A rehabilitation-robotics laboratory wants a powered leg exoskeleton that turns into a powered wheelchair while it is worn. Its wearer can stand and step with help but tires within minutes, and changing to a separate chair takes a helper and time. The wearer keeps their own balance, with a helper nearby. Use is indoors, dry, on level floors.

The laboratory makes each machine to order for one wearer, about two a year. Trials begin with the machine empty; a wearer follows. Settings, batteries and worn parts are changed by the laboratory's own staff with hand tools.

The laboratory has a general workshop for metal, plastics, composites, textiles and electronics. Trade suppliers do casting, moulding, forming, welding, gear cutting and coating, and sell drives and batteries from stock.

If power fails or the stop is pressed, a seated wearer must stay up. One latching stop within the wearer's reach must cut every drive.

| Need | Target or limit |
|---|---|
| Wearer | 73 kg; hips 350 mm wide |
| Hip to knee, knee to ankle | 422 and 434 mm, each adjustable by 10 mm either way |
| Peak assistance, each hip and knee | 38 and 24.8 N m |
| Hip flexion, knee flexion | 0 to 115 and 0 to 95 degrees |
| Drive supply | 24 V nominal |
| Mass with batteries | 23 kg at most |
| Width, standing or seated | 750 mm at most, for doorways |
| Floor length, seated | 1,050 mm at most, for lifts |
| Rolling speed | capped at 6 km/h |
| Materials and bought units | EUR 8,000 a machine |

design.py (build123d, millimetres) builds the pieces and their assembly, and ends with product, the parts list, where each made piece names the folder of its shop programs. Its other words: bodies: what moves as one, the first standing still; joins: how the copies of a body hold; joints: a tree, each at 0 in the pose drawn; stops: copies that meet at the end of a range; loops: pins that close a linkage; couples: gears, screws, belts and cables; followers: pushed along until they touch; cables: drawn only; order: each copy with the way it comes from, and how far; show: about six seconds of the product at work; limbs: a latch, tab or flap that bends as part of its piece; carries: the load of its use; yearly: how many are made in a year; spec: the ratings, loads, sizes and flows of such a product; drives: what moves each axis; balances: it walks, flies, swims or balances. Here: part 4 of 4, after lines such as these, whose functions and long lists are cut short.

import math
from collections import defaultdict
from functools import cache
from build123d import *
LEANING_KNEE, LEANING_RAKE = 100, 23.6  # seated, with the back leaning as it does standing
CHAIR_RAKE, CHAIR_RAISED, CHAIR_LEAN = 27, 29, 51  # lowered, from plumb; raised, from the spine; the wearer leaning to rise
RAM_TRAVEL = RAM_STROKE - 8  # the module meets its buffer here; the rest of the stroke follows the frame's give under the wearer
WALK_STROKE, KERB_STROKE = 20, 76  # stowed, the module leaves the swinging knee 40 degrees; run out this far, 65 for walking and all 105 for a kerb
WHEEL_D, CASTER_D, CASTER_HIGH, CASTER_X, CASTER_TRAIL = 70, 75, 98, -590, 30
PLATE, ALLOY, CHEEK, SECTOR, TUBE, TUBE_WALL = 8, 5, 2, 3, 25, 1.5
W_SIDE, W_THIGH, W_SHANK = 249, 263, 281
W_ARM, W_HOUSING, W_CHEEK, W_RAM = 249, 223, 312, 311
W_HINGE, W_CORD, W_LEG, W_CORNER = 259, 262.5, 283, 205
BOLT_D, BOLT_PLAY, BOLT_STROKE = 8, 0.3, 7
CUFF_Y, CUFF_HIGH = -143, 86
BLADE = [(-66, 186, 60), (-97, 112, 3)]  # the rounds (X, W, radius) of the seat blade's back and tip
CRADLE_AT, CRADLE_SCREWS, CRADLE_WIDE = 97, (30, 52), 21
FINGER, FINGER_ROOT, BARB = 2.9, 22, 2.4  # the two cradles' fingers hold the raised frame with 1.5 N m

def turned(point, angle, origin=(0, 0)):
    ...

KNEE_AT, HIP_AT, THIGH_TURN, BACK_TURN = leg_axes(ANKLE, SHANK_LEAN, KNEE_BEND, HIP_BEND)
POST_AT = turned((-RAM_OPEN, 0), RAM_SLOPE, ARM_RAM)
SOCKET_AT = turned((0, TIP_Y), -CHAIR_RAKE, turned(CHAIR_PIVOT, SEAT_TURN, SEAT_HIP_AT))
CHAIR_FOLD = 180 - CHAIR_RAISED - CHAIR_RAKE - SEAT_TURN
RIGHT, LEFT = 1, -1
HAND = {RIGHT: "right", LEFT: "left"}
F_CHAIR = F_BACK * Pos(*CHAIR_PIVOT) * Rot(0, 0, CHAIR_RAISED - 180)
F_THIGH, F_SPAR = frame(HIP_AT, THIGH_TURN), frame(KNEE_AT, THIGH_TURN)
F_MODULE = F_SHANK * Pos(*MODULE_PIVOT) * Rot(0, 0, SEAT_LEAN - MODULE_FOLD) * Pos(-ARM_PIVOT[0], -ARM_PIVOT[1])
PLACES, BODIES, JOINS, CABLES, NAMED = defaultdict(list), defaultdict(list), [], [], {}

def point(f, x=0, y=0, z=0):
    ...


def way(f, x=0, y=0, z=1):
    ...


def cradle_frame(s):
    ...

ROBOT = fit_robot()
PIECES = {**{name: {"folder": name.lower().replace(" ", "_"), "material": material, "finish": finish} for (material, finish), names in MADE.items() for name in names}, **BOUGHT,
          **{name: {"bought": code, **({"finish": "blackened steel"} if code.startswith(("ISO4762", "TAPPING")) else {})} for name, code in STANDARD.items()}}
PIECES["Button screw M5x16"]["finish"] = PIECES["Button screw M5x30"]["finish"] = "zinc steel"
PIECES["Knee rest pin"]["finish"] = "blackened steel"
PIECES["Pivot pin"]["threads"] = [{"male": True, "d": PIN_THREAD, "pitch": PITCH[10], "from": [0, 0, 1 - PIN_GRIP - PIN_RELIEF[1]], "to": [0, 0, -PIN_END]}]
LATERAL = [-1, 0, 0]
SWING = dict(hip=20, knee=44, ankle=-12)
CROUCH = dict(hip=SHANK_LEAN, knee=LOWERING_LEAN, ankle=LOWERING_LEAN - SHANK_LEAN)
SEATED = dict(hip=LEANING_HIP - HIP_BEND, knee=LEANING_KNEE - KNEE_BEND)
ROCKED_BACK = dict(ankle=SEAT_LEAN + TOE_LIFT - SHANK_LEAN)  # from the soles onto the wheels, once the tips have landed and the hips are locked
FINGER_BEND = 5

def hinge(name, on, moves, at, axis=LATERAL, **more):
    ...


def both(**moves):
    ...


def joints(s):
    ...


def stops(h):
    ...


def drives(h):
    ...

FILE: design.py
def finger(s):
    under = W_LEG - W_SIDE - PLATE + TUBE / 2
    box = [[-17, -CRADLE_WIDE, under - BARB - 0.2], [FINGER_ROOT, CRADLE_WIDE, under + FINGER + 1]]
    return {"name": f"{HAND[s]} cradle finger", "of": NAMED[HAND[s], "cradle"], "box": box, "at": point(cradle_frame(s), FINGER_ROOT, 0, under + FINGER / 2), "axis": way(cradle_frame(s), 0, 1, 0), "range": [0, FINGER_BEND]}


def seat_loads(s):
    """A seated wearer of 73 kg, on the thigh cuff's blade and down the chair leg into its socket."""
    return [{"on": NAMED[HAND[s], "cuff"], "newtons": 440, "way": way(F_THIGH, -1, 0, 0), "at": point(F_THIGH, BLADE[1][0] + BLADE[1][2], CUFF_Y, s * (BLADE[1][1] + 15))},
            {"on": NAMED[HAND[s], "caster block"], "newtons": 320, "way": way(F_MODULE, *turned((0, -1), -CHAIR_RAKE), 0), "at": point(F_MODULE, *SOCKET_AT, s * W_LEG)}]


def stride(swinging):
    return {**both(hip=0, knee=0, ankle=0), **{f"{swinging} {joint}": angle for joint, angle in SWING.items()}}


product = {
    "name": "Wheelchair-exoskeleton hybrid",
    "yearly": 2,
    "pieces": PIECES,
    "bodies": {"back": BODIES["back"], **BODIES},
    "joins": JOINS,
    "joints": [*joints(RIGHT), *joints(LEFT), hinge("chair fold", "back", "chair", point(F_CHAIR), [1, 0, 0], range=[-CHAIR_FOLD - CHAIR_LEAN, 0], after=both(ram_stroke=KERB_STROKE))],
    "limbs": [finger(s) for s in HAND],
    "followers": [{"joint": f"{h} cradle finger", "between": [f"{h} cradle finger", NAMED[h, "chair leg"]], "toward": -1} for h in HAND.values()],
    "loops": [{"between": [f"{h} rod", f"{h} module"], "at": point(F_MODULE, *POST_AT, s * W_RAM), "axis": LATERAL} for s, h in HAND.items()],
    "couples": [{"follows": f"{h} servo", "drive": "chair fold", "between": [NAMED[h, "pulley"], NAMED[h, "hinge"]], "belt": NAMED[h, "cord"]} for h in HAND.values()],
    "stops": [*stops("right"), *stops("left")],  # hips and knees are homed against them
    "drives": [*drives("right"), *drives("left"), {"joint": "chair fold", "by": NAMED["right", "servo"], "rated": 2.4, "peak": 2.8, "speed": 240}],  # two servos share it, up to the slip of their cords
    "balances": True,  # it walks when worn, but the wearer keeps the balance
    # Supply rails
    #   24 V at each hip and knee: a 6S 2200 mAh pack of its own, 25 A peak, switched by its 40 A protection board; red and black 2.5 mm2 leads through an XT60 plug.
    #   24 V at each wheel: a 6S 1300 mAh pack, 12 A peak; the same leads and plug to its 30 A speed controller.
    #   12 V: the 3S pack in the case, through the main switch, fused at 5 A on the distribution board; it feeds both controllers (0.3 A), and is charged through the socket beside the switch.
    #   12 V RUN: the same rail behind the stop button; both linear actuators (0.65 A each), both hip locks (0.33 A each), the on-off inputs of the joint packs and the kill inputs of the speed controllers.
    #   6.5 V: a 2 A step-down converter from 12 V RUN for each chair servo.
    # Drivers and inputs
    #   Hip and knee: driver and rotor encoder in the actuator; blue lead (CAN H, CAN L, RUN, ground) from board to hip to knee. The bus is terminated on the board, and nowhere else.
    #   Hip lock: transistor and free-wheeling diode on the board; red and black leads. Current holds the bolt back for walking and rising.
    #   Hub motor: speed controller on the arm; black lead (three phases, Hall sensors); white lead (PWM, RUN, ground) from the board.
    #   Linear actuator: driver and potentiometer inside; pink lead (PWM, RUN, ground). Chair servo: orange lead (PWM, 6.5 V, ground).
    #   Joint controller (CAN and joystick shields): black lead to the board. Wheel controller (joystick shield): white lead to the board.
    #   A serial line between the two lets the wearer's joystick and its four buttons command wheels, joints and folding.
    #   The stop button opens 12 V RUN, which cuts all drives: the hip bolts spring out, and the speed controllers brake to rest and short the windings.
    #   The thin blue leads take RUN from the joints' CAN plugs to their packs.
    "cables": CABLES,
    "order": ROBOT.steps,
    "show": [{"move": both(ram_stroke=WALK_STROKE), "seconds": 0.5}, *({"move": stride(h), "seconds": 0.7} for h in HAND.values()), {"move": both(**CROUCH), "seconds": 0.5},
             {"move": {**both(ram_stroke=RAM_TRAVEL, swivel=180), "chair fold": CHAIR_RAISED + LEANING_RAKE + BACK_TURN - 180}, "seconds": 1.2}, {"move": both(**SEATED), "seconds": 1.2},
             {"move": both(hip_lock=BOLT_STROKE), "seconds": 0.2}, {"move": both(**ROCKED_BACK), "seconds": 0.3}, {"move": both(wheel=720, caster=720 * WHEEL_D / CASTER_D), "seconds": 1, "steady": True}],
    "carries": [{"on": [f"Sole {h}-1" for h in HAND.values()], "newtons": 716}],  # a wearer of 73 kg, standing
    "spec": {"grams": 20200, "size": [674, None, None], "volts": 24,
             "loads": [{"joint": f"{h} {joint}", "newton_metres": most} for h in HAND.values() for joint, most in (("hip", 38), ("knee", 24.8), ("module fold", 66))] + seat_loads(RIGHT) + seat_loads(LEFT)},
}
